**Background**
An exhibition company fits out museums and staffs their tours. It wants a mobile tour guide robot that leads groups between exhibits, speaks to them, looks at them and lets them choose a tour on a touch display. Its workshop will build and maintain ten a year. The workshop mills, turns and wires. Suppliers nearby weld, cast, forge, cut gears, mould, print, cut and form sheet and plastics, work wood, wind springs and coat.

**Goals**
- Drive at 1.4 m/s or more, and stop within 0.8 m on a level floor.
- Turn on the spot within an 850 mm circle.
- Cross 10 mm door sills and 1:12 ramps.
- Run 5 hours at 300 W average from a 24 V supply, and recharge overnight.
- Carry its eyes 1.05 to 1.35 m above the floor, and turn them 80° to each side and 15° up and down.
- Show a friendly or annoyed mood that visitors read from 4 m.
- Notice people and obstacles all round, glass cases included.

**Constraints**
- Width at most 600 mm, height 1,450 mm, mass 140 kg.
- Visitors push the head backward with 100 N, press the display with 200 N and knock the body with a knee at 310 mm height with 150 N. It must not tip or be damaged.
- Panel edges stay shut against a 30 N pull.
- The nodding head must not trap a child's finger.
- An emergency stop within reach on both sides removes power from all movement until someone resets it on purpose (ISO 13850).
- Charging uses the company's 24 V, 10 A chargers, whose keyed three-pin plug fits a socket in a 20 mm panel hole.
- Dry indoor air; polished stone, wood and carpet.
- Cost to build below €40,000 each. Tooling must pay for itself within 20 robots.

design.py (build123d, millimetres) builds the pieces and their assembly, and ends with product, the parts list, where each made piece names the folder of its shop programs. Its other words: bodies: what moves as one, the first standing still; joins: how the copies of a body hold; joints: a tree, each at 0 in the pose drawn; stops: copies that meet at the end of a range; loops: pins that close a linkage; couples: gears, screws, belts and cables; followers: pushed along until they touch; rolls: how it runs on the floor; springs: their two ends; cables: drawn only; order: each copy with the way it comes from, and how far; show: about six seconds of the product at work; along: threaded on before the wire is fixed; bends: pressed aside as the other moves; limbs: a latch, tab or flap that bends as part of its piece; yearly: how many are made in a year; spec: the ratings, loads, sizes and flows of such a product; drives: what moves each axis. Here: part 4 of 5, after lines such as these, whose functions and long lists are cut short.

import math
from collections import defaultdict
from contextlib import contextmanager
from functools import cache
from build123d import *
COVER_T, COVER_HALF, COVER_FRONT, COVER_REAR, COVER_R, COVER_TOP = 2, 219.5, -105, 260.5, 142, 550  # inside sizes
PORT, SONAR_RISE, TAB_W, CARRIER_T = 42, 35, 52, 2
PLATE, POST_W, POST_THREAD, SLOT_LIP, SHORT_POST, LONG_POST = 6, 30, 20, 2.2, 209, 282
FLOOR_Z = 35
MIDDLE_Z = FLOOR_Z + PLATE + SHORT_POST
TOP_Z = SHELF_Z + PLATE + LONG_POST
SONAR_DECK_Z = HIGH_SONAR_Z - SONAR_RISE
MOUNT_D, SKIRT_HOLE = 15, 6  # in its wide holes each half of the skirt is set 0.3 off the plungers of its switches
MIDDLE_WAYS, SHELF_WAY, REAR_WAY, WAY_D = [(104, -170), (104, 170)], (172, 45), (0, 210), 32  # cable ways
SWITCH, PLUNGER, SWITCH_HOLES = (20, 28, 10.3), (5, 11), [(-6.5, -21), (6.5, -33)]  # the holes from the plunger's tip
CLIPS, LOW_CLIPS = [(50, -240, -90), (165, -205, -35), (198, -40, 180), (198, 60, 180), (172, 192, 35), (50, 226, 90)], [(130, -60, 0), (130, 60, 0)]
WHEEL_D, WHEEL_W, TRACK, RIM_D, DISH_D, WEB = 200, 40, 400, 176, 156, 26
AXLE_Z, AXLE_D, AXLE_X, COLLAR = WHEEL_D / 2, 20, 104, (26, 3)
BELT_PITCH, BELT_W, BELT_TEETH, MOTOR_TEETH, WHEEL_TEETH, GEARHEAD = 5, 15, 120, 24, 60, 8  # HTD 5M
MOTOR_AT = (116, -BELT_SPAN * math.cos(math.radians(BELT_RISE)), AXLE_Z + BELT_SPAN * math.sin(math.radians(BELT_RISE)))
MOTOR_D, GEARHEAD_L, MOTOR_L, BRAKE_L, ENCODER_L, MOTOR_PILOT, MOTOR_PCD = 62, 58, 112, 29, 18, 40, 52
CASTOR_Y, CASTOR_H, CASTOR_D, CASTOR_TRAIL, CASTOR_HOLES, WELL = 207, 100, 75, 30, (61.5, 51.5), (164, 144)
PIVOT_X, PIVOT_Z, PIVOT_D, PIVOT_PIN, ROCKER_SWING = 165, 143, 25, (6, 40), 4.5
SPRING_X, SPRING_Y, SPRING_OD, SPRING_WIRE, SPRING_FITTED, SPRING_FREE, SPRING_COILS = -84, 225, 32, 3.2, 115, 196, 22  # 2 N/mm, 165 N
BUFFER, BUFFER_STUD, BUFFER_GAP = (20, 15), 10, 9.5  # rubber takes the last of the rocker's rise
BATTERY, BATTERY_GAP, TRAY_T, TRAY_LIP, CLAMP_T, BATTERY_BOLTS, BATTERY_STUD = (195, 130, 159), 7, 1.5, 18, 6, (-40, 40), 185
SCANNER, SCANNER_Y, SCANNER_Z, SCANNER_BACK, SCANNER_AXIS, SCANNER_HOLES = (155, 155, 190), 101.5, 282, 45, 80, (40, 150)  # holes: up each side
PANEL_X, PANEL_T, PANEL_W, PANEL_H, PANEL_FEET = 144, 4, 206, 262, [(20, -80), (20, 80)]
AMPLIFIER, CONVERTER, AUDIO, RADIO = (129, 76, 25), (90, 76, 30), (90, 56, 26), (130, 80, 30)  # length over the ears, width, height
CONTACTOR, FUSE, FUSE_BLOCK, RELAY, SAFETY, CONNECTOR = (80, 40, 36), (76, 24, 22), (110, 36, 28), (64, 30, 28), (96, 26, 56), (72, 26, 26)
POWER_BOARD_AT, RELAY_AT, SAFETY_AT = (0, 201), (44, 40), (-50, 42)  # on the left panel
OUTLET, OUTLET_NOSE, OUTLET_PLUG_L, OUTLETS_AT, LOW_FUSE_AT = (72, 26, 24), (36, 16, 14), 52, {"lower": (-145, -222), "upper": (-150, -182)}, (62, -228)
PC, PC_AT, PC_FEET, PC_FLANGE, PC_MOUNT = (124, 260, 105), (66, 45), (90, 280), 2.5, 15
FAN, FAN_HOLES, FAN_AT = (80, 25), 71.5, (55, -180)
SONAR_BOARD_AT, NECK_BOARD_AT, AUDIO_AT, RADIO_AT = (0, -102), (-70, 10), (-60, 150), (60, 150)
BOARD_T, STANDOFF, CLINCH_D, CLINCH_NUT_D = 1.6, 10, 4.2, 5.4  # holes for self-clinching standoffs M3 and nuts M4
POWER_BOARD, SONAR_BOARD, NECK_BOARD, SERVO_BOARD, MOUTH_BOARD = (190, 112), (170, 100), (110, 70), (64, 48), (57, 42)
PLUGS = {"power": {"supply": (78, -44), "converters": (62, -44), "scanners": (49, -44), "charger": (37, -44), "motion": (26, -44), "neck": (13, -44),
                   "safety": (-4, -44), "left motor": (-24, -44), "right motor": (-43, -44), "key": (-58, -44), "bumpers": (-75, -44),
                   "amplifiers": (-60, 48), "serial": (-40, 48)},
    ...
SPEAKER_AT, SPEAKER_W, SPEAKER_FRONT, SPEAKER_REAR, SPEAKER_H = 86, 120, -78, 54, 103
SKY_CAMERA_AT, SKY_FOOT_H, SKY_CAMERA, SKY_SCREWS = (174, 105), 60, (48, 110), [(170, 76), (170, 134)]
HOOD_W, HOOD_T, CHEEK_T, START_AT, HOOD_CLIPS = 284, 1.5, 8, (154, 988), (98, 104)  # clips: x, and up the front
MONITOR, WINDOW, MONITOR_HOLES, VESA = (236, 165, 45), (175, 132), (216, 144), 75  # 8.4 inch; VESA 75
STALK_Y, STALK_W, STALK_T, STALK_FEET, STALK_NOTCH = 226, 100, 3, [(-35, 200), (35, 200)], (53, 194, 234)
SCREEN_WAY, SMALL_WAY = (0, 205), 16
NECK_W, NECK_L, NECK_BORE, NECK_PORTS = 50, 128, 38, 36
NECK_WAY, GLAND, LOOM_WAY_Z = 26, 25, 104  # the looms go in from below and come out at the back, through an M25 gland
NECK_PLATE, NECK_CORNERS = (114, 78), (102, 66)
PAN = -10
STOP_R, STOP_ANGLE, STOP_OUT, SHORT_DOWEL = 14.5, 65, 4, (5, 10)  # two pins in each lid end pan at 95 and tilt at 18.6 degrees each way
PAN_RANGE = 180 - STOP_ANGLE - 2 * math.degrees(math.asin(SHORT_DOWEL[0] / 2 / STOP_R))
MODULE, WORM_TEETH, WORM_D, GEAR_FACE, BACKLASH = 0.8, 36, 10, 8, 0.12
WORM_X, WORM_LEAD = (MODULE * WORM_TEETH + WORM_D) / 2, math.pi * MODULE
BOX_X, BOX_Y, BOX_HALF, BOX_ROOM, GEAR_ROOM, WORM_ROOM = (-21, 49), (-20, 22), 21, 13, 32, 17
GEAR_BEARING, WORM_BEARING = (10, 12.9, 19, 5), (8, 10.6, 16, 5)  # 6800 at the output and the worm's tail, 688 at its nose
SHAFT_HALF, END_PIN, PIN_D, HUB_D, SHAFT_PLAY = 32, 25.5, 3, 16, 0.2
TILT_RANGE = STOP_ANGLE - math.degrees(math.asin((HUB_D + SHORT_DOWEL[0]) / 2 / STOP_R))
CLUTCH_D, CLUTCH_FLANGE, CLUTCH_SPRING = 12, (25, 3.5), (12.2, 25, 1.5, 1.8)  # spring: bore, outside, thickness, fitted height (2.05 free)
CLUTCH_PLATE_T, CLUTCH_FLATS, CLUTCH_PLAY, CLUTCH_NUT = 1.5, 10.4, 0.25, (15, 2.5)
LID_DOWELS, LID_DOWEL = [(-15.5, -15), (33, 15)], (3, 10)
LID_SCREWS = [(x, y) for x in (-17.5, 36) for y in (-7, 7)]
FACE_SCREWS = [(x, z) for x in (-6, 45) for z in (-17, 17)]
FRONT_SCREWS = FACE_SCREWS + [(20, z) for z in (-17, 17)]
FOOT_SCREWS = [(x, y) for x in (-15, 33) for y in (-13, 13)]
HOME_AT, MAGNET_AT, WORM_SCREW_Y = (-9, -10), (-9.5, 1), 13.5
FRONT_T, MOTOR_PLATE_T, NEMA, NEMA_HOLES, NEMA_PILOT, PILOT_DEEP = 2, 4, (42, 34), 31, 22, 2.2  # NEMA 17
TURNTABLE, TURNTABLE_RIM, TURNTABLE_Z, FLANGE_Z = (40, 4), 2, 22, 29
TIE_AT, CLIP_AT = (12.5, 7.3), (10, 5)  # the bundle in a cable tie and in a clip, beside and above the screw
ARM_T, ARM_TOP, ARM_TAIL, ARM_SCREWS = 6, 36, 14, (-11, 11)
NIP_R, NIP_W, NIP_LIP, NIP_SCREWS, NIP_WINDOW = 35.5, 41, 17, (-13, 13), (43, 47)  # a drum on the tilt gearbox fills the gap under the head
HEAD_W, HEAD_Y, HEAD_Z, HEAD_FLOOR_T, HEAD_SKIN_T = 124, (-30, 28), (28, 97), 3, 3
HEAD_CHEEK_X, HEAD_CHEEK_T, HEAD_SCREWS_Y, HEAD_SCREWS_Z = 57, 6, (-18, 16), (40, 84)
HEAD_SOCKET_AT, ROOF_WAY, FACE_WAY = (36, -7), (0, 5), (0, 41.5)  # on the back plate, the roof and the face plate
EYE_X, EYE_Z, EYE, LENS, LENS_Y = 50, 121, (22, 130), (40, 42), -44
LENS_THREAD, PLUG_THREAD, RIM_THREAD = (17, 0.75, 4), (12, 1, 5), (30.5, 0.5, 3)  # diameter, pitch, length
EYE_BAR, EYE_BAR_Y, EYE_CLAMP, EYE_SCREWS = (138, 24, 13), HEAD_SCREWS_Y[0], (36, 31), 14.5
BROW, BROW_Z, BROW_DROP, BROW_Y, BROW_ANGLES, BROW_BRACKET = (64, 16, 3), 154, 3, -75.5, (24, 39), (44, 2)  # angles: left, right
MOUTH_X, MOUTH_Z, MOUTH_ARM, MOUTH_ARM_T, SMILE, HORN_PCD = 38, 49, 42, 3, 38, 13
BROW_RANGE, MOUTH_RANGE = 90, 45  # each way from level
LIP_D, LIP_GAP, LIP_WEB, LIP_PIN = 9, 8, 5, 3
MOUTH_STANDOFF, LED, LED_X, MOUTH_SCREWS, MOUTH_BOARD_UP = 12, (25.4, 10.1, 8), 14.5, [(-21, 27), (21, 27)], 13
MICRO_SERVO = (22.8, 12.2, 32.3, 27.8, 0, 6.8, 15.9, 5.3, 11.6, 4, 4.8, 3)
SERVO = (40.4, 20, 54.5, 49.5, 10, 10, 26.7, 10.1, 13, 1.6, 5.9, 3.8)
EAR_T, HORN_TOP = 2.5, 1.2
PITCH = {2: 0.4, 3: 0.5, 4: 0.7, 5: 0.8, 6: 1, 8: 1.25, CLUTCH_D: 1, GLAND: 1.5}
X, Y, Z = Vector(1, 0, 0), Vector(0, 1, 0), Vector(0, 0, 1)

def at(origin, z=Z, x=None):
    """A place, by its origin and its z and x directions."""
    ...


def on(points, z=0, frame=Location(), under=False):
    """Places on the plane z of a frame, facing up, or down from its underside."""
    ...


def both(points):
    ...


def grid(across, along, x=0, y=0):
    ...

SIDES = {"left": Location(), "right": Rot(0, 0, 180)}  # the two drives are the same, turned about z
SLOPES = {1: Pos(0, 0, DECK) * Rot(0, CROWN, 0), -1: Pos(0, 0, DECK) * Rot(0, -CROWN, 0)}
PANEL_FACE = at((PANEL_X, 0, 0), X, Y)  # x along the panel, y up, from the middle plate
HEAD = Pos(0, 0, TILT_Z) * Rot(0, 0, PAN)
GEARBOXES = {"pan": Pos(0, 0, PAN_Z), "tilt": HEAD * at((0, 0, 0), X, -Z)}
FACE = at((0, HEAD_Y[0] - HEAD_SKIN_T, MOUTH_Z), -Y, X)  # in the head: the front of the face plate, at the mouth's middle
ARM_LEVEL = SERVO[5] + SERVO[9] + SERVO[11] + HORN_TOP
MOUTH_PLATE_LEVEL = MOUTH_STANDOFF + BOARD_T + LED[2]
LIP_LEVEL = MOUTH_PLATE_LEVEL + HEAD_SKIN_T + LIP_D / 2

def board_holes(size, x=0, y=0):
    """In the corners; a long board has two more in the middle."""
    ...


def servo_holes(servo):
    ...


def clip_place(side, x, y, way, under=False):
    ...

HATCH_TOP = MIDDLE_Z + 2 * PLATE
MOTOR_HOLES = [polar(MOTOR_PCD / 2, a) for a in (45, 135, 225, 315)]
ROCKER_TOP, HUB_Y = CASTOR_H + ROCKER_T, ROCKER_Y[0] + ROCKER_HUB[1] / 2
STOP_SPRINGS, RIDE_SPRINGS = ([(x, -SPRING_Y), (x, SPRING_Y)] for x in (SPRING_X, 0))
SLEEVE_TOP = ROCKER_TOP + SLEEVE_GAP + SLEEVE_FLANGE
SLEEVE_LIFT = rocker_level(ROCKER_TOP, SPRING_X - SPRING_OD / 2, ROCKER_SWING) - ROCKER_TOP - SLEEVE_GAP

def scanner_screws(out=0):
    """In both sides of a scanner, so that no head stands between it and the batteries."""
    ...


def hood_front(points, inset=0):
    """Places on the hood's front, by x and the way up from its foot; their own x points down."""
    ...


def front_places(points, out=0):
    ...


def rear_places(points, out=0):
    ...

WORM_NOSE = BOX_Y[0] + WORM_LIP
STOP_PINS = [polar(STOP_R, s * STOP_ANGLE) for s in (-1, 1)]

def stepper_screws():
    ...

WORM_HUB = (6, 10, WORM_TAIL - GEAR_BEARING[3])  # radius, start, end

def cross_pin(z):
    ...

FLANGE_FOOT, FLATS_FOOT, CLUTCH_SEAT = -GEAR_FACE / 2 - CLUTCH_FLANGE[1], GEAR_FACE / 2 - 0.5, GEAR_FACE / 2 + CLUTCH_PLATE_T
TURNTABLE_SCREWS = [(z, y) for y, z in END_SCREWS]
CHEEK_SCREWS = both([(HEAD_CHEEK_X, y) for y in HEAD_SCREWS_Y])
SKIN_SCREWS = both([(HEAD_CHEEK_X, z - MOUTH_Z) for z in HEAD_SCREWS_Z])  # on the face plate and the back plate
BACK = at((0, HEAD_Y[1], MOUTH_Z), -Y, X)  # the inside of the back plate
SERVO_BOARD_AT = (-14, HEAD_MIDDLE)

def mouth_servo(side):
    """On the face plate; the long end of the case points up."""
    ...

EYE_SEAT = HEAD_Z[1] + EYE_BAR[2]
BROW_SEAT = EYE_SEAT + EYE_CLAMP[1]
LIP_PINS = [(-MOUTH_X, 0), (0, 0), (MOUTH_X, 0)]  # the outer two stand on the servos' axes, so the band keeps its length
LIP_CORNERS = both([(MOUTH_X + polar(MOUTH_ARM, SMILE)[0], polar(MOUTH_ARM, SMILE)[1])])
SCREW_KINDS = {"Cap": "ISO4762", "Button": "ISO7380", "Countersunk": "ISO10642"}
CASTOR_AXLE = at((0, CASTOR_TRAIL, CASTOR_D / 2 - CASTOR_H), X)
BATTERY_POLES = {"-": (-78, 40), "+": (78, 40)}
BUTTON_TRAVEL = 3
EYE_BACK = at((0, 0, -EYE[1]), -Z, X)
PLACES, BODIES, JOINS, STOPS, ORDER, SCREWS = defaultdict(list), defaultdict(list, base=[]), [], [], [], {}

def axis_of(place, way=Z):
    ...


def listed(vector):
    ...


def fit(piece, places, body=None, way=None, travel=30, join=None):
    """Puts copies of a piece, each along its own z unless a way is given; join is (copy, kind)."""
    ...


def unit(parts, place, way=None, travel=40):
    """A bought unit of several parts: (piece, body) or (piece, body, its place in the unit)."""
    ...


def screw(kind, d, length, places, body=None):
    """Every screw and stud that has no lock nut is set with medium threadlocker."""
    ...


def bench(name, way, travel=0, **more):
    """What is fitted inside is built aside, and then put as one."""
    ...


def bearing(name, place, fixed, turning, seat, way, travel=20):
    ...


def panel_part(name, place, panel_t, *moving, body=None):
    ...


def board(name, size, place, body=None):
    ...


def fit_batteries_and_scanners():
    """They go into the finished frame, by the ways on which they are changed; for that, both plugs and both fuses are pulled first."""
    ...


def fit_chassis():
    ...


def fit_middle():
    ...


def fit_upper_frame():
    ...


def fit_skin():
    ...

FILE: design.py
def fit_gearbox(axis, fixed, turning, turn=0):
    box, worm = GEARBOXES[axis], f"{axis} worm"
    up, rear, output = axis_of(box), axis_of(box, Y), box * Rot(0, 0, turn)
    housing = fit("Gearbox housing", box, fixed)
    lower = bearing("Gear bearing", box * Pos(0, 0, -BOX_ROOM - GEAR_BEARING[3]), fixed, turning, housing, up, 35)
    nose = bearing("Worm bearing", box * at((WORM_X, WORM_NOSE, 0), Y), fixed, worm, housing, rear, 45)
    with bench(f"{axis} worm", rear, 45):
        spindle = fit("Worm", box * at((WORM_X, 0, 0), Y, X), worm, join=(nose, "press"))
        JOINS.append([bearing("Gear bearing", box * at((WORM_X, WORM_HUB[2], 0), Y), fixed, worm, housing, rear), spindle, "press"])
    with bench(f"{axis} stepper", rear, 30):
        fit("Stepper plate", box, fixed)
        unit([("Stepper", fixed), ("Stepper shaft", worm)], box * rear_places([(WORM_X, 0)], MOTOR_PLATE_T)[0] * Rot(180, 0, 0), rear, 30)
        screw("Countersunk", 3, 8, [box * p for p in stepper_screws()], fixed)
    fit("Set screw M3x4", box * Pos(WORM_X, WORM_SCREW_Y, WORM_HUB[0]), worm, travel=15)
    with bench(f"{axis} output", up, 50, lead=round(math.pi * MODULE * WORM_TEETH * WORM_D / MODULE), at=listed(box.position)):
        shaft = fit("Output shaft", output, turning, join=(lower, "press"))
        fit("Home magnet", output * Pos(*MAGNET_AT, FLANGE_FOOT), turning, -up, 5, (shaft, "glue"))
        fit("Worm wheel", output, turning, travel=50)
        fit("Clutch plate", output * Pos(0, 0, GEAR_FACE / 2), turning, travel=40)
        fit("Clutch spring", output * Pos(0, 0, CLUTCH_SEAT), turning, travel=40)
        for k in range(2):
            fit("Clutch nut", output * Pos(0, 0, CLUTCH_SEAT + CLUTCH_SPRING[3] + k * CLUTCH_NUT[1]) * Rot(0, 0, 30 * k), turning, travel=40)
    fit("Lid dowel", on(LID_DOWELS, BOX_ROOM - LID_DOWEL[1] / 2, box), fixed, travel=10, join=(housing, "press"))
    fit("Home sensor", box * rear_places([HOME_AT])[0], fixed, travel=30, join=(housing, "glue"))
    with bench(f"{axis} lid", up, 25):
        lid = fit("Gearbox lid", box, fixed)
        JOINS.append([bearing("Gear bearing", box * Pos(0, 0, BOX_ROOM), fixed, turning, lid, -up), shaft, "press"])
        pins = fit("Short dowel", on(STOP_PINS, BOX_HALF + STOP_OUT - SHORT_DOWEL[1], box), fixed, travel=12, join=(lid, "press"))
    screw("Countersunk", 3, 12, on(LID_SCREWS, BOX_HALF, box), fixed)
    fit("Gearbox front", box, fixed, -rear, 10)
    screw("Button", 3, 8, [box * p for p in front_places(FRONT_SCREWS, FRONT_T)], fixed)
    screw("Cap", 3, 10, [box * p for p in rear_places(FACE_SCREWS, MOTOR_PLATE_T)], fixed)
    return pins


def brow_servo(side):
    return HEAD * at((side * (EYE_X + MICRO_SERVO[7]), BROW_Y, BROW_Z), -Y, side * X)


def fit_mouth():
    face = HEAD * FACE
    plate = fit("Face plate", face, "head")
    fit("Face grommet", face * Pos(*FACE_WAY, 0), "head", travel=10, join=(plate, "snap"))
    fit("Standoff M3x15", on(MOUTH_SCREWS, -HEAD_SKIN_T, face), "head", -axis_of(face), 20, (plate, "press"))
    arms = [(face * mouth_servo(s), f"{hand} mouth arm", Rot(0, 0, 180 - s * (90 - SMILE))) for s, hand in zip((1, -1), SIDES)]
    for servo, body, turn in arms:
        unit([("Mouth servo", "head"), ("Mouth servo output", body, turn)], servo, travel=35)
        screw("Button", 3, 6, on(servo_holes(SERVO), EAR_T, servo), "head")
    with bench("mouth board", axis_of(face), 20):
        card = fit("Mouth board", BOARDS["mouth"], "head")
        fit("LED bar", on(both([(LED_X, 0)]), MOUTH_STANDOFF + BOARD_T, face), "head", travel=10, join=(card, "solder"))
    for servo, body, turn in arms:
        fit("Mouth arm", servo * turn * Pos(0, 0, ARM_LEVEL), body, travel=10)
        screw("Countersunk", 3, 6, on(both([(HORN_PCD / 2, 0)]), ARM_LEVEL + MOUTH_ARM_T, servo * turn), body)
    fit("Nylon spacer", on(MOUTH_SCREWS, MOUTH_STANDOFF + BOARD_T, face), "head", travel=12)
    plate = fit("Mouth plate", face * Pos(0, 0, MOUTH_PLATE_LEVEL), "head", travel=10)
    screw("Button", 3, 16, on(MOUTH_SCREWS, MOUTH_PLATE_LEVEL + HEAD_SKIN_T, face), "head")
    fit("Lip band", face * Pos(0, 0, LIP_LEVEL), "head", travel=15)
    fit("Lip pin", on(LIP_PINS, LIP_LEVEL + LIP_WEB / 2, face), "head", travel=15, join=(plate, "glue"))
    for k, (hand, place) in enumerate(zip(SIDES, on(LIP_CORNERS, LIP_LEVEL + LIP_WEB / 2, face)), 1):
        fit("Corner pin", place, f"{hand} mouth arm", travel=20, join=(f"Mouth arm-{k}", "glue"))


def fit_eye(s, hand, angle):
    unit([("Eye camera", "head"), ("Eye plug", "head", EYE_BACK), ("Eye lens", "head"), ("Eye rim", "head"), ("Eye glass", "head")],
         HEAD * at((s * EYE_X, LENS_Y, EYE_Z), -Y, X), Z)
    fit("Eye clamp", HEAD * Pos(s * EYE_X, EYE_BAR_Y, EYE_SEAT), "head")
    with bench(f"{hand} brow", Z, 20):
        servo, level = brow_servo(s), MICRO_SERVO[5] + MICRO_SERVO[9] + MICRO_SERVO[11] + HORN_TOP
        fit("Brow bracket", HEAD * Pos(s * EYE_X, 0, 0), "head")
        _, output = unit([("Brow servo", "head"), ("Brow servo output", f"{hand} brow")], servo, travel=25)
        screw("Cap", 2, 5, on(servo_holes(MICRO_SERVO), EAR_T, servo), "head")
        fit("Eyebrow", servo * Rot(0, 0, -s * angle) * Pos(0, -s * BROW_DROP, level), f"{hand} brow", travel=10, join=(output, "glue"))
    screw("Cap", 3, 40, on(both([(EYE_SCREWS, EYE_BAR_Y)]), BROW_SEAT + BROW_BRACKET[1], HEAD * Pos(s * EYE_X, 0, 0)), "head")

def fit_neck_and_head():
    cap = TOP_Z + PLATE + NECK_L
    fit("Neck cap", Pos(0, 0, cap))
    screw("Countersunk", 5, 16, on(grid(NECK_PORTS, NECK_PORTS), cap + PLATE))
    with bench("pan unit", Z, 20):
        pan_pins = fit_gearbox("pan", None, "neck", PAN)
        fit("Neck base", Pos(0, 0, cap + PLATE), way=-Z, travel=15)
        screw("Countersunk", 3, 12, on(FOOT_SCREWS, cap + PLATE, under=True))
    screw("Cap", 5, 12, on(grid(*NECK_CORNERS), cap + 2 * PLATE))
    pan = GEARBOXES["pan"] * Rot(0, 0, PAN)
    with bench("head", Z, 20):
        tilt_pins = fit_gearbox("tilt", "neck", "head")
        fit("Nip guard", HEAD, "neck", travel=15)
        screw("Cap", 3, 10, on([(0, y) for y in NIP_SCREWS], 4 - BOX_X[0], HEAD), "neck")
        with bench("turntable", -Z, 10):
            table = fit("Turntable", pan, "neck")
            finger = fit("Short dowel", pan * Pos(-STOP_R, 0, FLANGE_Z + TURNTABLE[1] - SHORT_DOWEL[1]), "neck", travel=15, join=(table, "press"))
        screw("Cap", 3, 10, on(TURNTABLE_SCREWS, FLANGE_Z, pan, under=True), "neck")
        fit("Cable tie", TIE, "neck", travel=10)
        fit("Tie washer", TIE * Pos(0, 0, 1.8), "neck", travel=10)
        screw("Button", 3, 8, TIE * Pos(0, 0, 2.3), "neck")
        for s in (1, -1):
            arm = fit("Tilt arm", place := HEAD * Pos(s * END_PIN, 0, 0), "head", axis_of(HEAD, s * X), 12)
            fit("Spring pin", place * Rot(0, 0, 180) * cross_pin(0), "head", travel=20, join=(arm, "press"))
        with bench("head box", Z, 15):
            fit("Head floor", HEAD * Pos(0, 0, HEAD_Z[0]), "head")
            fit("Head cheek", on(both([(HEAD_CHEEK_X, 0)]), 0, HEAD), "head", travel=10)
            screw("Button", 3, 10, on(CHEEK_SCREWS, HEAD_Z[0], HEAD, under=True), "head")
        screw("Button", 3, 10, on(both([(END_PIN, y) for y in ARM_SCREWS]), HEAD_Z[0] + HEAD_FLOOR_T, HEAD), "head")
        with bench("mouth", axis_of(HEAD, -Y), 40):
            fit_mouth()
        screw("Button", 3, 8, on(SKIN_SCREWS, 0, HEAD * FACE), "head")
        with bench("back plate", axis_of(HEAD, Y), 35):
            plate = fit("Back plate", HEAD * BACK, "head")
            fit("Standoff M3x10", on(board_holes(SERVO_BOARD, *SERVO_BOARD_AT), -HEAD_SKIN_T, HEAD * BACK), "head", axis_of(HEAD, Y), 15, (plate, "press"))
            panel_part("Head connector", on([HEAD_SOCKET_AT], -HEAD_SKIN_T, HEAD * BACK, under=True)[0], HEAD_SKIN_T, body="head")
            board("Servo board", SERVO_BOARD, BOARDS["servo"], "head")
        screw("Button", 3, 8, on(SKIN_SCREWS, -HEAD_SKIN_T, HEAD * BACK, under=True), "head")
        roof = fit("Head roof", HEAD * Pos(0, 0, HEAD_Z[1]), "head", travel=10)
        fit("Roof grommet", HEAD * Pos(*ROOF_WAY, HEAD_Z[1]), "head", travel=10, join=(roof, "snap"))
        screw("Button", 3, 10, on(both([(HEAD_CHEEK_X, HEAD_SCREWS_Y[1])]), HEAD_Z[1], HEAD), "head")
        fit("Eye bar", HEAD * Pos(0, EYE_BAR_Y, HEAD_Z[1]), "head", travel=10)
        screw("Countersunk", 3, 25, on(both([(HEAD_CHEEK_X, EYE_BAR_Y)]), EYE_SEAT, HEAD), "head")
        for s, hand, angle in zip((1, -1), SIDES, BROW_ANGLES):
            fit_eye(s, hand, angle)
    fit("Spring pin", pan * Rot(0, 0, 180) * cross_pin(END_PIN), "neck", travel=25, join=(table, "press"))
    STOPS.extend({"joint": "pan", "at": s * PAN_RANGE - PAN, "between": [finger, pin]} for s, pin in zip((1, -1), pan_pins))
    STOPS.extend({"joint": "tilt", "at": s * TILT_RANGE, "between": ["Tilt arm-1", pin]} for s, pin in zip((-1, 1), tilt_pins))


LEFT_PANEL, RIGHT_PANEL = (side * Pos(0, 0, MIDDLE_Z + PLATE) * PANEL_FACE for side in SIDES.values())
PAIRS = {"lower": Pos(0, 0, FLOOR_Z + PLATE), "upper": Pos(0, 0, HATCH_TOP) * Rot(0, 0, 90)}
HOOD_CLIP_PLACES = [place * Rot(180, 0, 0) for place in hood_front(both([HOOD_CLIPS]), HOOD_T)]  # for the start buttons' leads
TIE = GEARBOXES["tilt"] * at((*FOOT_SCREWS[-1], -BOX_HALF), -Z, -X)
SPEAKERS = {s: SLOPES[s] * Pos(s * SPEAKER_AT, 0, 0) for s in (1, -1)}
BOARDS = {"power": LEFT_PANEL * Pos(*POWER_BOARD_AT, STANDOFF - PANEL_T), "sonar": Pos(*SONAR_BOARD_AT, SONAR_DECK_Z + STANDOFF),
          "neck": Pos(*NECK_BOARD_AT, SONAR_DECK_Z + STANDOFF), "servo": HEAD * BACK * Pos(*SERVO_BOARD_AT, STANDOFF - HEAD_SKIN_T),
          "mouth": HEAD * FACE * Pos(0, MOUTH_BOARD_UP, MOUTH_STANDOFF)}
for stage in (fit_chassis, fit_middle, fit_upper_frame, fit_batteries_and_scanners, fit_skin, fit_neck_and_head):
    stage()


# ================================================================ Pieces
SHEET, BAR, STEEL = "aluminium 5052-H32", "aluminium 6061-T6", "mild steel S235"
BARE, BLACK, POWDERED, GREY = "aluminium", "#161618 anodised", "#161618 paint", "#8f8f92 plastic"


def threads(male, d, pitch, places, length):
    return [{"male": male, "d": d, "pitch": pitch, "from": listed(p.position), "to": listed((p * Pos(0, 0, -length)).position)} for p in places]


def tapped(d, places, depth):
    return threads(False, d, PITCH[d], places, depth)


def lens_thread(male, size, place=Location()):
    return threads(male, *size[:2], [place], size[2])


def made(material, finish, *names, **more):
    return {name: {"folder": name.lower().replace(" ", "_"), "material": material, "finish": finish, **more} for name in names}


def bought(what, material, finish, grams, **more):
    return {"bought": what, "material": material, "finish": finish, "grams": grams, **more}


def panel_unit(name, what, finish, grams, d, pitch, nut_h):
    return {name: bought(what, "PA6", finish, grams, threads=threads(True, d, pitch, [Location()], 12)),
            f"{name} nut": bought(what, "brass", "nickel", round(d * nut_h / 25, 1), threads=threads(False, d, pitch, [Pos(0, 0, nut_h)], nut_h))}


def rubber_mount(height, grams):
    return bought(f"rubber buffer mount {MOUNT_D} x {height} M4, stud 10 mm and tapped hole", "rubber", "black rubber", grams,
                  threads=threads(True, 4, PITCH[4], [Location()], 10) + tapped(4, [Pos(0, 0, height)], 4))


def grommet(hole, bore, panel_t, grams):
    return bought(f"rubber grommet for a {hole} mm hole, {hole} x {bore}, {panel_t} mm panel", "rubber", "black rubber", grams, flexible=True)


GEARMOTOR = "planetary gear motor 62 mm, 24 V 150 W brushed, gearbox 8:1, with 1 N m spring brake and 500-line encoder"
DRIVE_WHEEL = "drive wheel 200 x 40, solid rubber on aluminium, bore 20 with keyway, for 150 kg"
CASTOR = "plate castor with double ball race, polyurethane wheel 75 x 25, 100 high, for 75 kg"
LASER = "safety laser scanner, 180 degrees, with a protective field output, 24 V 17 W, RS-422"
KEY = "panel key switch 22 mm, 3 maintained positions and one that springs back, 3 NO, 10 A"
STOP = "emergency stop button 16 mm, low 24 mm head, pull release, 2 NC, 5 A"
OUTLET_PAIR = "keyed battery socket with its latching plug, 2 shrouded poles, 50 A"
START = "momentary button with a red cap, for a 12 mm hole, 1 NO, 2 A"
SKY = "monochrome CCD camera with wide lens, 12 V 2 W, 1/4-20 foot"
STEPPER = "hybrid stepper motor NEMA 17, 34 long, 1.8 degrees, 1 A, 0.26 N m"
BIG_SERVO, SMALL_SERVO = "standard servo with aluminium disc horn, metal gears, 5 V, 1 N m", "micro servo with aluminium disc horn, metal gears, 5 V, 0.18 N m"
EYE_CAMERA = "colour CCD camera 22 x 22 x 130 with lens and plug, 12 V 2 W"
PIECES = {
    **made("ABS", GREY, "Left shell", "Right shell", "Front skirt", "Rear skirt"),
    **made("ABS", "black plastic", "Left latch boss", "Right latch boss", "Left seam hook", "Right seam hook", "Left rear hook", "Right rear hook"),
    **made(SHEET, "#5c1414 paint", "Waist cover"),
    **made(BAR, BLACK, "Floor plate", threads=tapped(6, on([(x, 0) for x in BATTERY_BOLTS], FLOOR_Z + PLATE), PLATE)),
    **made(BAR, BLACK, "Battery hatch", threads=tapped(6, on([(0, y) for y in BATTERY_BOLTS], HATCH_TOP), PLATE)),
    **made(BAR, BLACK, "Middle plate", "Top plate", "Neck cap", "Neck base", "Gearbox housing", "Gearbox lid", "Gearbox front", "Stepper plate",
           "Turntable", "Tilt arm", "Head cheek", "Head floor", "Head roof", "Face plate", "Back plate", "Eye bar", "Eye clamp"),
    **made(BAR, BARE, "Shelf", "Left shim", "Right shim", "Pillar", "Bearing block", "Castor rocker", "Rocker hub", "Rocker stand", "Wheel guard",
           "Spring guide", "Spring pilot", "Battery clamp", "Mouth arm", "Mouth plate"),
    **made("aluminium 6063-T6", BARE, "Short post", "Long post"),
    **made(BAR, BLACK, "Neck post"),
    **made(SHEET, BARE, "Battery tray", "Power panel", "Amplifier panel"),
    **made(SHEET, BLACK, "Sonar carrier", "Sonar bracket", "Sonar deck", "Brow bracket"),
    **made(SHEET, POWDERED, "Screen hood"),
    **made(BAR, POWDERED, "Screen cheek"),
    **made(STEEL, "zinc steel", "Motor bracket", "Scanner bracket"),
    **made(STEEL, POWDERED, "Screen stalk", "Front bow", "Rear bow", "Rear stay"),
    **made("steel C45", "blackened steel", "Axle", "Axle spacer", "Pivot rod", "Worm"),
    **made("alloy steel 42CrMo4", "blackened steel", "Output shaft"),
    **made("stainless steel 303", "stainless steel", "Lip pin", "Corner pin"),
    **made("phosphor bronze", "bronze", "Worm wheel"),
    **made("spring steel", "spring steel", "Rocker spring", "Clutch plate"),
    **made("acetal (POM)", "white plastic", "Stop sleeve"),
    **made("silicone", "#e3202c plastic", "Lip band"),
    **made("acrylic", "#7dbfee plastic", "Eyebrow"),
    **made("foam", "#3b3339 foam", "Speaker cloth"),
    **made("PA12", "#221e22 plastic", "Speaker case", "Nip guard"),
    **made("PA12", "#b9b9b4 plastic", "Camera foot"),
    **made("FR4", "green plastic", "Power board", "Sonar board", "Neck board", "Servo board", "Mouth board"),
    **{name: {"bought": f"{SCREW_KINDS[kind]} M{d}x{length}", "finish": "stainless steel"} for name, (kind, d, length) in SCREWS.items()},
    **{f"Set screw {size}": {"bought": f"ISO4026 {size}"} for size in ("M3x4", "M5x8", "M6x16")},
    **{f"Standoff {size}": {"bought": f"STANDOFF {size}"} for size in ("M3x10", "M3x15")},
    **{f"Lock nut {size}": {"bought": f"ISO10511 {size}"} for size in ("M4", "M6", "M8")},
    **{f"Clinch nut {size}": {"bought": f"CLINCH {size}"} for size in ("M4", "M6")},
    **{f"{name} bearing {ring} ring": {"bought": f"BEARING {size}"} for name, size in (("Axle", 6004), ("Gear", 6800), ("Worm", 688)) for ring in ("outer", "inner")},
    "Battery stud": {"bought": f"ROD M6x{BATTERY_STUD}"},
    "Hexagon bolt M6x25": {"bought": "ISO4017 M6x25"},
    "Cap screw M6x20": {"bought": "ISO4762 M6x20"},
    "Washer M6": {"bought": "ISO7089 M6"},
    "Short dowel": {"bought": "ISO2338 5x10"},
    "Lid dowel": {"bought": "ISO2338 3x10"},
    "Tie washer": {"bought": "ISO7089 M3"},
    "Tapping screw": {"bought": "TAPPING 2.9x9.5"},
    "Home magnet": {"bought": "MAGNET 3x2"},
    "Camera screw": bought("socket cap screw 1/4-20 x 7/16", "steel", "stainless steel", 5, threads=threads(True, 6.35, 1.27, [Location()], 11)),
    **{name: bought("large washer DIN 440 M8, 9 x 28 x 3", "steel", "zinc steel", 13) for name in ("Axle washer", "Stop washer")},
    "Clutch spring": bought("disc spring DIN 2093 A, 25 x 12.2 x 1.5, 2930 N", "spring steel", "blackened steel", 4.4),
    "Clutch nut": bought("thin steel nut M12x1, hexagon 15, 2.5 thick", "steel", "zinc steel", 1.7, threads=tapped(CLUTCH_D, [Pos(0, 0, CLUTCH_NUT[1])], CLUTCH_NUT[1])),
    "Rocker bush": bought("flanged composite bush 25 x 28 x 11.5, flange 35", "steel", "bronze", 15),
    "Rocker buffer": bought("rubber stop buffer 20 x 15 with a stud M6 x 10", "rubber", "black rubber", 11, threads=threads(True, 6, PITCH[6], [Location()], BUFFER_STUD)),
    "Slot nut": bought("T-slot nut M6 for 30 profile, slot 8, steel", "steel", "zinc steel", 7, threads=tapped(6, [Pos(0, 0, 0.8)], 6.3)),
    "Pivot pin": bought("slotted spring pin ISO 8752 6 x 40, heavy duty, 26 kN", "spring steel", "blackened steel", 5.5),
    "Glide": bought("round nylon glide 30 x 17, counterbored for M6", "PA6", "black plastic", 11),
    "Cable clip": bought("nylon P-clip for 7.5 mm, M4", "PA6", "black plastic", 0.7),
    "Spring pin": bought("slotted spring pin ISO 8752 3 x 16, heavy duty, 6.32 kN", "spring steel", "blackened steel", 0.5),
    "Axle key": bought("parallel key DIN6885 A 6 x 6 x 20, steel C45", "steel C45", "steel", 5.3),
    "Motor key": bought("parallel key DIN6885 A 4 x 4 x 20, steel C45", "steel C45", "steel", 2.4),
    "Nylon spacer": bought("round spacer M3 x 8, bore 3.2, outside 6, nylon", "PA6", "black plastic", 0.2),
    "Skirt mount": rubber_mount(20, 8.6),
    "Computer mount": rubber_mount(PC_MOUNT, 7.6),
    "Skirt washer": bought("large washer ISO7093 M4, 12 x 1", "steel", "zinc steel", 0.8),
    "Cable tie": bought("black nylon tie with a screw eye, 3.6 wide, for 180 N", "PA6", "black plastic", 0.8),
    "Loom gland": bought("cable gland M25 x 1.5, nylon, with an insert for four cables", "PA6", "black plastic", 19, threads=threads(True, GLAND, PITCH[GLAND], [Location()], 9)),
    "Plate grommet": grommet(WAY_D, 26, PLATE, 6),
    "Deck grommet": grommet(WAY_D, 26, CARRIER_T, 4),
    "Speaker grommet": grommet(SMALL_WAY, 12, PLATE, 1.2),
    "Screen grommet": grommet(SMALL_WAY, 11, PLATE + STALK_T, 1.7),
    "Neck grommet": grommet(NECK_WAY, 20, PLATE, 3),
    "Roof grommet": grommet(SMALL_WAY, 11, HEAD_FLOOR_T, 1),
    "Face grommet": grommet(6, 4, HEAD_SKIN_T, 0.15),
    "Latch grommet": grommet(12, 8, COVER_T, 0.7),
    "Sonar ring": grommet(PORT, 37.8, CARRIER_T, 3),
    "Wheel pulley": bought("timing pulley HTD 5M, 60 teeth, 15 mm belt, no flanges, bore 20, keyway", "aluminium", BARE, 375, threads=tapped(6, [at((0, 25, 4), Y)], 15)),
    "Motor pulley": bought("timing pulley HTD 5M, 24 teeth, 15 mm belt, bore 12, keyway", "aluminium", BARE, 59, threads=tapped(5, [at((0, 13.5, 4), Y)], 7.5)),
    "Wheel hub": bought(DRIVE_WHEEL, "aluminium", BARE, 1450),
    "Tyre": bought(DRIVE_WHEEL, "rubber", "black rubber", 320),
    "Belt": bought("timing belt round-tooth 5 mm, 15 wide, endless, 600 long, 120 teeth", "rubber", "black rubber", 30, flexible=True),
    "Gearmotor": bought(GEARMOTOR, "steel", "black paint", 2300, threads=tapped(5, on(MOTOR_HOLES), 10)),
    "Gearmotor output": bought(GEARMOTOR, "steel", "steel", 55),
    "Gearmotor rotor": bought(GEARMOTOR, "steel", "steel", 120),
    "Gearmotor brake": bought(GEARMOTOR, "steel", "zinc steel", 350),
    "Gearmotor encoder": bought(GEARMOTOR, "PA6", "black plastic", 30),
    "Castor plate": bought(CASTOR, "zinc steel", "zinc steel", 153),
    "Castor fork": bought(CASTOR, "zinc steel", "zinc steel", 194),
    "Castor wheel": bought(CASTOR, "PA6", "dark grey plastic", 87),
    "Battery": bought("sealed lead battery 12 V 33 Ah, 195 x 130 x 170, with a folding handle", "ABS", "dark grey plastic", 11500),
    "Laser scanner": bought(LASER, "aluminium", "#e0a812 paint", 4100, threads=tapped(5, scanner_screws(), 10)),
    "Scanner window": bought(LASER, "PC", "#0c0808 plastic", 400),
    "Sonar": bought("electrostatic sonar sensor 43 mm, 50 kHz, with its ranging circuit, 5 V 50 mA", "steel", "#a8742a paint", 19),
    "Bumper switch": bought("plunger door switch, 1 NC, opens after 1.5 of its 10 mm, 5 A", "PA6", "black plastic", 7),
    "Contactor": bought("DC contactor 60 A with a mirror contact, suppressed coil 24 V 3 W", "PA6", "black plastic", 220),
    "Safety relay": bought("two-channel safety relay 24 V 2 W, cross-short detection, monitored reset and feedback loop, 3 force-guided NO, 6 A", "PA6", "yellow plastic", 150),
    "Supply block": bought("covered distribution block, 2 poles, 80 A", "PA6", "grey plastic", 70),
    "Battery socket": bought(OUTLET_PAIR, "PC", "grey plastic", 40),
    "Battery plug": bought(OUTLET_PAIR, "PC", "grey plastic", 40),
    **{f"{name} fuse": bought(f"bolt-down fuse {amperes} A 32 V in its holder", "PA6", "black plastic", 45) for name, amperes in (("Battery", 30), ("Main", 40))},
    "Branch fuse": bought("blade fuse block 32 V, 3 ways: 2 x 15 A and 3 A", "PA6", "black plastic", 45),
    "Fuse block": bought("blade fuse block 32 V with a minus bar, 6 ways: 2 x 7.5 A and 4 x 2 A", "PA6", "black plastic", 90),
    "Charge relay": bought("relay module 16 A, 1 NO and 1 NC, coil 24 V 0.5 W with its diode", "PA6", "black plastic", 50),
    "Cover connector": bought("keyed plug and screw-down socket, 8 poles, 16 A", "PA6", "green plastic", 40),
    "Motor amplifier": bought("four-quadrant amplifier with enable input for a brushed motor, 24 V, 12 A, peak 25 A", "aluminium", "#24448c paint", 280),
    "Converter 12 V": bought("DC converter 24 V to 12 V, 12.5 A", "aluminium", BARE, 320),
    "Converter 5 V": bought("DC converter 24 V to 5 V, 10 A", "aluminium", BARE, 280),
    "Audio amplifier": bought("audio amplifier module 12 V, 2 x 5 W", "aluminium", "black paint", 110),
    "Radio": bought("radio network bridge 2.4 GHz, 12 V 4 W", "ABS", "light grey plastic", 260),
    "Computer": bought("industrial PC with video capture and serial cards, 12 V 45 W", "steel", "#cfc9b8 paint", 3400),
    "Fan": bought("case fan 80 mm with finger guards, 12 V 2 W, 60 m3/h", "PBT", "black plastic", 74),
    "Touch screen": bought("touch screen monitor 8.4 inch, 12 V 9 W, VESA 75", "steel", "#101820 plastic", 1500,
                           threads=tapped(4, on(grid(*MONITOR_HOLES)) + on(grid(VESA, VESA), -MONITOR[2], under=True), 8)),
    "Loudspeaker": bought("full-range loudspeaker 63 x 63 x 33, 8 ohm, 5 W", "steel", "black paint", 138),
    **panel_unit("Key switch", KEY, "black plastic", 36, 22, 1.5, 5),
    "Key contacts": bought(KEY, "PA6", "grey plastic", 31),
    **panel_unit("Charging socket", "keyed round panel socket 20 mm, 3 shrouded female contacts, 10 A", "nickel", 19, 20, 1, 3),
    **panel_unit("Head connector", "keyed round socket 16 mm with its cable plug, 12 pins, 5 A", "nickel", 24, 16, 1, 3),
    **panel_unit("Stop button", STOP, "black plastic", 10, 16, 1, 4),
    "Stop button head": bought(STOP, "PA6", "#d81c14 plastic", 5),
    **panel_unit("Start button", START, "stainless steel", 5, 12, 0.75, 3),
    "Start button cap": bought(START, "PA6", "#e03c20 plastic", 1),
    "Ceiling camera": bought(SKY, "aluminium", "#d9d9d0 paint", 240, threads=threads(False, 6.35, 1.27, on([(0, 0)], under=True), 8) + lens_thread(False, LENS_THREAD, Pos(0, 0, SKY_CAMERA[1]))),
    "Ceiling lens": bought(SKY, "aluminium", "dark grey paint", 40, threads=lens_thread(True, LENS_THREAD)),
    "Stepper": bought(STEPPER, "steel", "black paint", 215, threads=tapped(3, on(grid(NEMA_HOLES, NEMA_HOLES)), 4.5)),
    "Stepper shaft": bought(STEPPER, "steel", "steel", 5),
    "Home sensor": bought("Hall sensor in a 4 mm barrel with a collar and a three-core lead, senses sideways, trips at 10 mT, 5 V 5 mA", "brass", "nickel", 2),
    "Mouth servo": bought(BIG_SERVO, "PA6", "black plastic", 51),
    "Mouth servo output": bought(BIG_SERVO, "aluminium", BARE, 4, threads=tapped(3, on(both([(HORN_PCD / 2, 0)]), ARM_LEVEL), 2.5)),
    "Brow servo": bought(SMALL_SERVO, "PA6", "black plastic", 12.4),
    "Brow servo output": bought(SMALL_SERVO, "aluminium", BARE, 1),
    "LED bar": bought("LED bar display, 10 red segments, 25.4 x 10.1, 2 V 20 mA", "PC", "#f4f0e6 plastic", 3),
    "Eye camera": bought(EYE_CAMERA, "aluminium", "black paint", 75, threads=lens_thread(False, LENS_THREAD) + lens_thread(False, PLUG_THREAD, EYE_BACK)),
    "Eye plug": bought(EYE_CAMERA, "brass", "chrome", 15, threads=lens_thread(True, PLUG_THREAD)),
    "Eye lens": bought(EYE_CAMERA, "aluminium", "black paint", 45, threads=lens_thread(True, LENS_THREAD) + lens_thread(False, RIM_THREAD, Pos(0, 0, 33))),
    "Eye rim": bought(EYE_CAMERA, "aluminium", "#8e8e92 paint", 10, threads=lens_thread(True, RIM_THREAD, Pos(0, 0, 33))),
    "Eye glass": bought(EYE_CAMERA, "glass", "#10141c plastic", 3),
}


# ================================================================ Motion
def hinge(name, parent, child, place, span=None, **more):
    return {"name": name, "type": "hinge", "on": parent, "moves": child, "at": listed(place.position), "axis": listed(axis_of(place)),
            **({"range": span} if span else {}), **more}


def drive(joint, fixed, moving, k, rated, peak, speed, brake=False):
    return {"joint": joint, "by": [f"{fixed}-{k}", f"{moving}-{k}"], "rated": rated, "peak": peak, "speed": speed, "brake": brake}


def castor_joints(k, end, y):
    place = Pos(0, y, CASTOR_H)
    arm, sleeve, guide, washer = (f"{piece}-{k}" for piece in ("Castor rocker", "Stop sleeve", "Spring guide", "Stop washer"))
    JOINTS.append({**hinge(slide := f"{end} sleeve", "base", slide, Pos(*STOP_SPRINGS[k - 1], SLEEVE_TOP), [0, SLEEVE_LIFT]), "type": "slide"})
    FOLLOWERS.append({"joint": slide, "between": [sleeve, arm], "toward": -1})
    STOPS.extend({"joint": joint, "at": value, "between": pair} for joint, value, pair in (
        ("rocker", -ROCKER_SWING, [arm, washer]), ("rocker", ROCKER_SWING, [arm, sleeve]), (slide, 0, [sleeve, washer]), (slide, SLEEVE_LIFT, [sleeve, guide])))
    for n, body, point, z in ((k, slide, STOP_SPRINGS[k - 1], SLEEVE_TOP), (k + 2, "rocker", RIDE_SPRINGS[k - 1], ROCKER_TOP)):
        SPRINGS.append({"copy": f"Rocker spring-{n}", "from": [body, [*point, z]], "to": ["base", [*point, z + SPRING_FITTED]]})
    JOINTS.extend([hinge(f"{end} swivel", "rocker", f"{end} fork", place), hinge(f"{end} castor", f"{end} fork", f"{end} castor", place * CASTOR_AXLE)])


def neck_joints(k, axis, parent, child, span):
    JOINTS.extend([hinge(axis, parent, child, GEARBOXES[axis], span), hinge(f"{axis} worm", parent, f"{axis} worm", GEARBOXES[axis] * at((WORM_X, 0, 0), Y))])
    COUPLES.append({"follows": f"{axis} worm", "drive": axis, "ratio": -WORM_TEETH, "between": [f"Worm-{k}", f"Worm wheel-{k}"]})
    DRIVES.append(drive(axis, "Stepper", "Stepper shaft", k, 1.5, 3, 300))  # it needs no brake: the worm locks itself


def wheel_joints(k, hand):
    wheel, pinion, rotor = (f"{hand} {name}" for name in ("wheel", "pinion", "rotor"))
    axle, motor = (at((SIDES[hand] * Pos(p)).position, X) for p in ((TRACK / 2, 0, AXLE_Z), MOTOR_AT))
    JOINTS.extend([hinge(wheel, "base", wheel, axle), hinge(pinion, "base", pinion, motor), hinge(rotor, "base", rotor, motor)])
    COUPLES.extend([{"follows": pinion, "drive": wheel, "between": [f"Motor pulley-{k}", f"Wheel pulley-{k}"], "belt": f"Belt-{k}"},
                    {"follows": rotor, "drive": pinion, "ratio": GEARHEAD, "between": [f"Gearmotor rotor-{k}", f"Gearmotor output-{k}"], "unit": True}])
    DRIVES.append(drive(wheel, "Gearmotor", "Gearmotor rotor", k, 8, 20, 930, True))


def face_joints(k, hand, s):
    pivot, angle = HEAD * FACE * Pos(s * MOUTH_X, 0, 0), s * BROW_ANGLES[k - 1]
    span, (x0, x1) = sorted(s * (end - SMILE) for end in (-MOUTH_RANGE, MOUTH_RANGE)), sorted((s * MOUTH_X, s * (MOUTH_X + 60)))
    JOINTS.extend([hinge(f"{hand} brow", "head", f"{hand} brow", brow_servo(s), [angle - BROW_RANGE, angle + BROW_RANGE]),
                   hinge(f"{hand} mouth", "head", f"{hand} mouth arm", pivot, span)])
    DRIVES.extend([drive(f"{hand} brow", "Brow servo", "Brow servo output", k, 0.06, 0.18, 300), drive(f"{hand} mouth", "Mouth servo", "Mouth servo output", k, 0.33, 1, 300)])
    LIMBS.append({"name": f"{hand} lip", "of": "Lip band-1", "box": [[x0, -30, -LIP_D], [x1, 60, LIP_D]], "at": listed(pivot.position), "axis": listed(axis_of(pivot)), "range": span})
    LOOPS.append({"between": [f"{hand} lip", f"{hand} mouth arm"], "at": listed(PLACES["Corner pin"][k - 1].position), "axis": listed(axis_of(pivot))})


JOINTS = [hinge("rocker", "base", "rocker", at((PIVOT_X, 0, PIVOT_Z), Y), [-ROCKER_SWING, ROCKER_SWING])]  # the castors drop as a sill lifts the drive wheels
COUPLES, DRIVES, FOLLOWERS, LIMBS, LOOPS, SPRINGS = [], [], [], [], [], []
wheel_joints(1, "left")
wheel_joints(2, "right")
castor_joints(1, "front", -CASTOR_Y)
castor_joints(2, "rear", CASTOR_Y)
neck_joints(1, "pan", "base", "neck", [-PAN_RANGE - PAN, PAN_RANGE - PAN])
neck_joints(2, "tilt", "neck", "head", [-TILT_RANGE, TILT_RANGE])
face_joints(1, "left", 1)
face_joints(2, "right", -1)
JOINTS += [{**hinge(f"{hand} {name}", "base", f"{hand} {name}", place, [-BUTTON_TRAVEL, 0]), "type": "slide"}
           for name in ("stop", "start") for hand, place in zip(SIDES, PLACES[f"{name.title()} button"])]


def mood(brows, mouth, **more):
    """Brows by how far their inner ends stand above level, the mouth by how far its corners do."""
    return {"left brow": BROW_ANGLES[0] - brows, "right brow": brows - BROW_ANGLES[1], "left mouth": mouth - SMILE, "right mouth": SMILE - mouth, **more}


SHOW = [{"move": {"roll": 350}, "seconds": 1.2},
        {"move": mood(0, 0, pan=60, tilt=-10), "seconds": 1},
        {"move": mood(30, -30, pan=-55, tilt=8), "seconds": 1.2},
        {"move": mood(-35, -40, pan=-PAN, tilt=14), "seconds": 0.9},
        {"move": mood(25, SMILE, pan=0, tilt=0), "seconds": 0.8},
        {"move": {"roll": 700}, "seconds": 1.2}]


CABLES = []
RED, DARK, PALE, SIGNAL = "red plastic", "black rubber", "#eee9dc plastic", "grey plastic"


def cable(d, finish, *route, radius=None):
    """Runs straight from corner to corner and rounds each; it leaves a terminal's place along its z. A name changes the body that carries it."""
    body, points = "base", []
    for item in route:
        if isinstance(item, str):
            body = item
        elif isinstance(item, Location):
            ends = [(body, item.position), (body, item.position + axis_of(item) * (4 * d + 2))]
            points += ends[::-1] if points else ends
        else:
            points.append((body, Vector(item)))
    runs = [b - a for (_, a), (_, b) in zip(points, points[1:])]
    wants = [0, *((radius or 4 * d) * math.tan(math.radians(u.get_angle(v) / 2)) for u, v in zip(runs, runs[1:])), 0]
    shares = [min(1, 0.96 * run.length / (a + b + 1e-6)) for run, a, b in zip(runs, wants, wants[1:])]
    through = [(*points[0], runs[0])]
    for (body, p), u, v, want, share in zip(points[1:], runs, runs[1:], wants[1:], map(min, shares, shares[1:])):
        if want > 0.2:
            through += [(body, p - u.normalized() * want * share, u), (body, p + v.normalized() * want * share, v)]
    through.append((*points[-1], runs[-1]))
    CABLES.append({"d": d, "finish": finish, "through": [[body, listed(p), listed(way.normalized())] for body, p, way in through]})


def port(piece, k, point, way=Z):
    """A place on a copy where a cable ends."""
    return PLACES[piece][k - 1] * at(point, way)


def terminal(piece, size, along, k=1):
    return port(piece, k, (along, size[1] / 2 - 5, 14))


def plug(name, which, along=0):
    x, y = PLUGS[name][which]
    return BOARDS[name] * Pos(x + along, y, BOARD_T)


def ahead(which, x, along=0):
    """The point at x in front of a plug of the power board."""
    return (x, *tuple(plug("power", which, along).position)[1:])


def above(which, z):
    """The point at z over a plug of the sonar board."""
    return (*tuple(plug("sonar", which).position)[:2], z)


def clipped(side, clip, way):
    """Two points of a cable that runs through a clip, about along the given way."""
    place = clip_place(side, *clip, clip in LOW_CLIPS)
    return sorted(((place * Pos(CLIP_AT[0], y, CLIP_AT[1])).position for y in (-12, 12)), key=way.dot)


def computer_port(side, y, z):
    return at((side * (PC_AT[0] + PC[0] / 2), y, z), side * X)


def riser(x, y, *levels):
    return [(x, y, z) for z in levels]


def in_head(*points):
    return [(HEAD * Pos(p)).position for p in points]


def pole(k, sign):
    return port("Battery", k, (*BATTERY_POLES[sign], BATTERY[2] + 13.5)).position


def amplifier(k, along):
    return terminal("Motor amplifier", AMPLIFIER, along, k)


def contactor(k, along):
    """The first two, in series, feed the drives; the third feeds all else."""
    return terminal("Contactor", CONTACTOR, along, k)


def cover_pole(along):
    return terminal("Cover connector", CONNECTOR, along)


def supply_pole(along):
    """Plus lies on the block's left half."""
    return terminal("Supply block", CONNECTOR, along)


def wire_batteries():
    """Each pair lies in series through its fuse, and reaches the supply block only by its own plug."""
    fuse = lambda k, along: terminal("Battery fuse", FUSE, along, k)
    lead, outlet = (lambda k, x: port("Battery plug", k, (x, 0, OUTLET_PLUG_L))), (lambda k, x: port("Battery socket", k, (x, OUTLET[1] / 2, 13), Y))
    cable(5, DARK, pole(1, "+"), (66, 60, 228), (66, -120, 230), (44, -166, 245), (44, -202, 245), (44, -202, 214), fuse(1, -18))
    cable(5, DARK, pole(2, "-"), (80, -134, 236), (80, -202, 245), (80, -202, 214), fuse(1, 18))
    cable(5, RED, pole(2, "+"), (-112, -118, 222), (-126, -150, 172), lead(1, -8))
    cable(5, DARK, pole(1, "-"), (-106, 60, 226), (-110, -80, 226), (-140, -150, 172), lead(1, 8))
    cable(5, DARK, pole(3, "+"), fuse(2, 18))
    cable(5, DARK, pole(4, "-"), fuse(2, -18))
    cable(5, RED, pole(4, "+"), (80, -90, 452), (-90, -90, 452), (-118, -174, 456), lead(2, 8))
    cable(5, DARK, pole(3, "-"), (-122, -100, 446), (-126, -190, 456), lead(2, -8))
    for finish, s, x, y in ((RED, 1, -98, -168), (DARK, -1, -102, -177)):
        cable(5, finish, outlet(1, -8 * s), *riser(x, y, 232, 334), (-186 - 3 * s, y + 6, 338), (-186 - 3 * s, -149 + 3 * s, 498),
              (-60, -149 + 3 * s, 498), supply_pole(5 * s))
        cable(5, finish, outlet(2, 8 * s), (-50, -156 + 3 * s, 504), supply_pole(11 * s))


def wire_supply():
    fuse, relay = (lambda name, along: terminal(f"{name} fuse", FUSE, along)), (lambda along: terminal("Charge relay", RELAY, along))
    supply = lambda along: plug("power", "supply", along) * Pos(0, 0, 14)  # on its screw terminals
    cable(5, RED, supply_pole(17), (100, -84, 502), (118, -25, 528), (206, -25, 528), (206, 31, 374), fuse("Main", 18))
    cable(5, RED, fuse("Main", -18), (200, 31, 338), (200, -96, 338), contactor(1, -18))
    cable(5, RED, contactor(1, 18), (204, -96, 374), (204, -54, 338), contactor(2, -18))
    cable(5, RED, contactor(2, 18), (207, -54, 374), (207, -40, 528), (-202, -40, 528), (-202, -12, 388), amplifier(2, 40))
    cable(5, DARK, supply_pole(-17), (-100, -84, 502), (-118, -30, 528), (-210, -30, 528), (-210, -12, 378), amplifier(2, 30))
    for finish, along, x in ((RED, 20, -204), (DARK, 12, -211)):  # as thick as the first amplifier's leads
        cable(5, finish, amplifier(2, along), (x, -12, 348 + along), (x, 78, 368 + along), amplifier(1, along + 20))
    cable(4, RED, fuse("Main", -8), fuse("Branch", -18))
    cable(4, RED, fuse("Branch", 18), (192, 57, 374), (192, -12, 338), contactor(3, -18))
    cable(4, RED, contactor(3, 18), (200, -12, 374), ahead("supply", 200, -2.5), supply(-2.5))
    cable(4, DARK, supply_pole(-17), (60, -60, 506), (112, 0, 528), (198, 0, 528), ahead("supply", 198, 2.5), supply(2.5))
    cable(2, DARK, contactor(3, -6), (196, -12, 350), (196, 30, 400), ahead("supply", 186, 2.5), supply(2.5))
    # The waist cover's two leads share one plug, which is reached from the front once the left shell is off
    cable(5, DARK, port("Key contacts", 1, (-15, 0, -35), -X), (212, 20, 390), (213, -110, 400), (205, -150, 440), (166, -186, 470), cover_pole(18))
    cable(5, DARK, port("Charging socket", 1, (0, 0, -20), -Z), (179, 70, 322), (213, 30, 322), (213, -110, 345), (208, -160, 420), (159, -186, 460), cover_pole(11))
    cable(2, RED, cover_pole(4), (152, -186, 500), (183, -150, 500), (183, -100, 470), (186, 57, 366), fuse("Branch", 10))
    cable(2, RED, cover_pole(0), (148, -186, 495), (186, -150, 495), (186, -100, 460), (186, -12, 362), contactor(3, 6))
    cable(2, RED, cover_pole(-4), (144, -186, 490), (190, -150, 490), (190, -100, 450), ahead("key", 180), plug("power", "key"))
    cable(5, DARK, cover_pole(-16), (132, -186, 478), (200, -152, 478), (209, -100, 380), (206, 32, 306), relay(-12))
    cable(3, RED, relay(12), (186, 56, 306), (186, 57, 358), fuse("Branch", 2))
    cable(3, DARK, relay(4), (198, 48, 306), (198, 66, 400), ahead("supply", 192, 2.5), supply(2.5))
    cable(3, RED, relay(-4), (192, 40, 306), ahead("charger", 192), plug("power", "charger"))

def wire_loads():
    converter = lambda volts, along: terminal(f"Converter {volts} V", CONVERTER, along)
    block_way = lambda x: terminal("Fuse block", FUSE_BLOCK, -x)
    cable(5, DARK, plug("power", "converters"), ahead("converters", 192), (192, 12, 528), (-195, 12, 528), (-195, 78, 488), converter(12, 22))
    cable(4, DARK, plug("power", "motion"), ahead("motion", 198), (198, 20, 528), (-190, 20, 528), (-190, -12, 488), converter(5, 22))
    cable(4, SIGNAL, plug("power", "amplifiers"), ahead("amplifiers", 185), (185, -10, 528), (-186, -10, 528), (-186, -24, 400), (-190, -12, 348), amplifier(2, 0))
    cable(4, SIGNAL, amplifier(2, -10), amplifier(1, 0))
    for k, s in ((1, 1), (2, -1)):  # the left motor lies in front, the right one behind
        hand = "left motor" if s > 0 else "right motor"
        to_way = [(-40, -227, 240), (-56, -176, 232), *riser(-110, -172, 232, 324)] if s > 0 else [(40, 227, 240), (24, 174, 232), *riser(-102, 170, 232, 324)]
        cable(6, DARK, port("Gearmotor", k, (-MOTOR_D / 2, 0, -156), -X), *to_way, (-204, -s * 160, 324), (-204, -60 if s > 0 else 104, 324), (-204, -12 if s > 0 else 78, 316), amplifier(3 - k, -36))
        for piece, z, r, along, lane in (("Gearmotor brake", -185, 28, -5, 0), ("Gearmotor encoder", -208, 26, 4, 5)):
            start = port(piece, k, (0, r, z), Y)
            low = 264 if s < 0 and lane else 234
            cable(3, SIGNAL, start, *riser(102 - lane, -s * 170, low, 418 + lane), (186 + lane, -s * (152 + lane), 422 + lane), ahead(hand, 186 + lane, along), plug("power", hand, along))
        cable(4, DARK, plug("power", "scanners", s * 1.5), ahead("scanners", 200 + 2 * s, s * 1.5), (196, -s * 158, 440), port("Laser scanner", k, (s * SCANNER[0] / 2, -54, 158), s * X))
        cable(4, SIGNAL, port("Laser scanner", k, (s * SCANNER[0] / 2, -54, 172), s * X), (190, -s * 158, 454), *riser(176, 45 - s * 6, 500, 600 + 4 * s), computer_port(1, 45 - s * 30, 600 + 4 * s))
    cable(4, SIGNAL, plug("power", "serial"), *riser(166, 39, 508, 580), computer_port(1, 39, 580))
    cable(4, DARK, plug("power", "neck"), ahead("neck", 187), (180, 52, 470), *riser(166, 50, 505, 730), (-34, 37, 730), plug("neck", "supply"))
    cable(4, SIGNAL, port("Computer", 2, (0, PC[1] / 2, 12), Y), port("Computer", 1, (0, PC[1] / 2, 12), Y))
    cable(4, DARK, converter(5, -20), (-186, 0, 460), (-180, 38, 500), *riser(-166, 44, 516, 720), (-115, -40, 720), above("supply", 720), plug("sonar", "supply"))
    cable(6, DARK, converter(12, -20), (-208, 70, 456), (-190, 55, 496), *riser(-174, 51, 516, 590), (-198, 90, 604), (-190, 185, 604), (-120, 222, 604), (-36, 215, 604), block_way(-36))
    cable(3, DARK, block_way(-12), (-7, 212, 600), (-7, 212, 730), (-36, 173, 730), terminal("Audio amplifier", AUDIO, 24))
    cable(3, DARK, block_way(12), (7, 212, 600), (7, 212, 730), (30, 185, 730), terminal("Radio", RADIO, -30))
    cable(3, DARK, block_way(-4), (-2, 203, 600), (-2, 203, 748), above("eyes", 748), plug("sonar", "eyes"))
    cable(3, DARK, block_way(4), (3.3, 210, 700), *riser(3.3, SCREEN_WAY[1], 780, 862), (6, 138, 880), port("Touch screen", 1, (6, 0, -MONITOR[2]), -Z))
    for k, s in ((1, 1), (2, -1)):
        cable(3.5, DARK, port("Fan", k, (0, FAN[0] / 2, 20), Y), (s * FAN_AT[0], -110, 571), port("Computer", k, (0, -PC[1] / 2, 12), -Y))
        cable(4, DARK, block_way(s * 24), (s * 24, 215, 593), (s * PC_AT[0], 215, 593), port("Computer", k, (0, PC[1] / 2, 40), Y))


def wire_stop_chain():
    """Two channels in cables of their own. Each button has its own plug."""
    safety = lambda along: terminal("Safety relay", SAFETY, along)
    up = lambda along, x=188: [(x, SAFETY_AT[0] + along, 308), (x, SAFETY_AT[0] + along, 326)]  # clear of its case and of the contactors
    cable(4, SIGNAL, safety(28), *up(28), ahead("safety", 188), plug("power", "safety"))
    cable(3, SIGNAL, safety(-29), *up(-29, 194), (194, -100, 400), (194, -150, 484), (139, -186, 484), cover_pole(-9))  # the key's reset contact
    for k, along in ((1, -23), (2, 2)):  # each contactor's coil has its own output
        cable(3, DARK, safety(along), *up(along), (188, contactor(k, 0).position.Y, 356), contactor(k, 0))
    feedback = lambda k, along: [(185, *tuple(contactor(k, along).position)[1:]), contactor(k, along)]
    cable(2, RED, safety(-17), *up(-17, 185), *feedback(1, -8))
    cable(2, RED, *feedback(1, 8)[::-1], *feedback(2, 8))
    cable(2, RED, safety(-4), *up(-4, 185), *feedback(2, -8))
    for channel, along, x in (("channel A", 20, 181), ("channel B", 12, 173)):
        cable(3, RED, safety(along), *up(along, 190), (182, along - 10, 440), *riser(x, 45, 490, 740), above(channel, 740), plug("sonar", channel))
    for k, (s, hand) in enumerate(zip((1, -1), SIDES), 1):
        for pair in (-2.5, 2.5):
            loop = [(s * x, y, z + pair) for x, y, z in ((205, 78 + pair, 780), (190, 118, 785), (105, 118, 795), (105, 75, 795), (150, 70, 790), (150, 0, 785))]
            cable(3, RED, port("Stop button", k, (0, pair, -28), -Z), *loop, above(f"{hand} stop", 770 + pair), plug("sonar", f"{hand} stop", pair))


def wire_bumpers():
    """A front and a rear loop of two switches, and one of all four on the flanks; clipped to the middle plate, below where the scanners look."""
    tab = lambda k, s: port("Bumper switch", k, (s * (SWITCH[0] / 2 + 8), -27, 5), s * X)
    low = lambda s, *points: [(s * x, y, MIDDLE_Z + PLATE + CLIP_AT[1]) for x, y in points]
    cable(2, RED, tab(5, 1), *clipped(1, CLIPS[0], -X), *clipped(-1, CLIPS[0], -X), tab(4, -1))
    cable(2, RED, tab(8, -1), *clipped(1, CLIPS[5], -X), *clipped(-1, CLIPS[5], -X), tab(1, 1))
    for s, (front, front_side, rear_side, rear) in ((1, (5, 6, 7, 8)), (-1, (4, 3, 2, 1))):
        cable(2, RED, tab(front_side, -s), *clipped(s, CLIPS[2], Y), *clipped(s, CLIPS[3], Y), *low(s, (188, 94)), tab(rear_side, s))
        for way, clips, flank, end, past, corner_point in ((-1, (2, 1), front_side, front, (180, -126), (150, -241)), (1, (3, 4), rear_side, rear, (179, 149), (160, 233))):
            pin, y = 2.5 * (2 * s + way), 3 * way + 5
            over = [(184, y - 40, 400), (184, y, 392)] if s > 0 else [(178, y - 50, 528), (-184, y - 50, 528), (-184, y - 4, 420)]
            fork = low(s, past)[0]  # here the two cores of a lead part
            cable(3, RED, plug("power", "bumpers", pin), ahead("bumpers", 178, pin), *over, (s * 184, y, 304), (s * 176, y, 290), (s * 176, y, 266),
                  *clipped(s, CLIPS[clips[0]], Y * way), *low(s, (past[0] + 2, past[1] - way * 32)), fork)
            cable(2, RED, fork, *low(s, (past[0], past[1] - 12)) * (way < 0), tab(flank, -s * way))
            cable(2, RED, fork, *low(s, (191, way * 152), (190, way * 178)), *clipped(s, CLIPS[clips[1]], Y * way), *low(s, corner_point), tab(end, s * way))
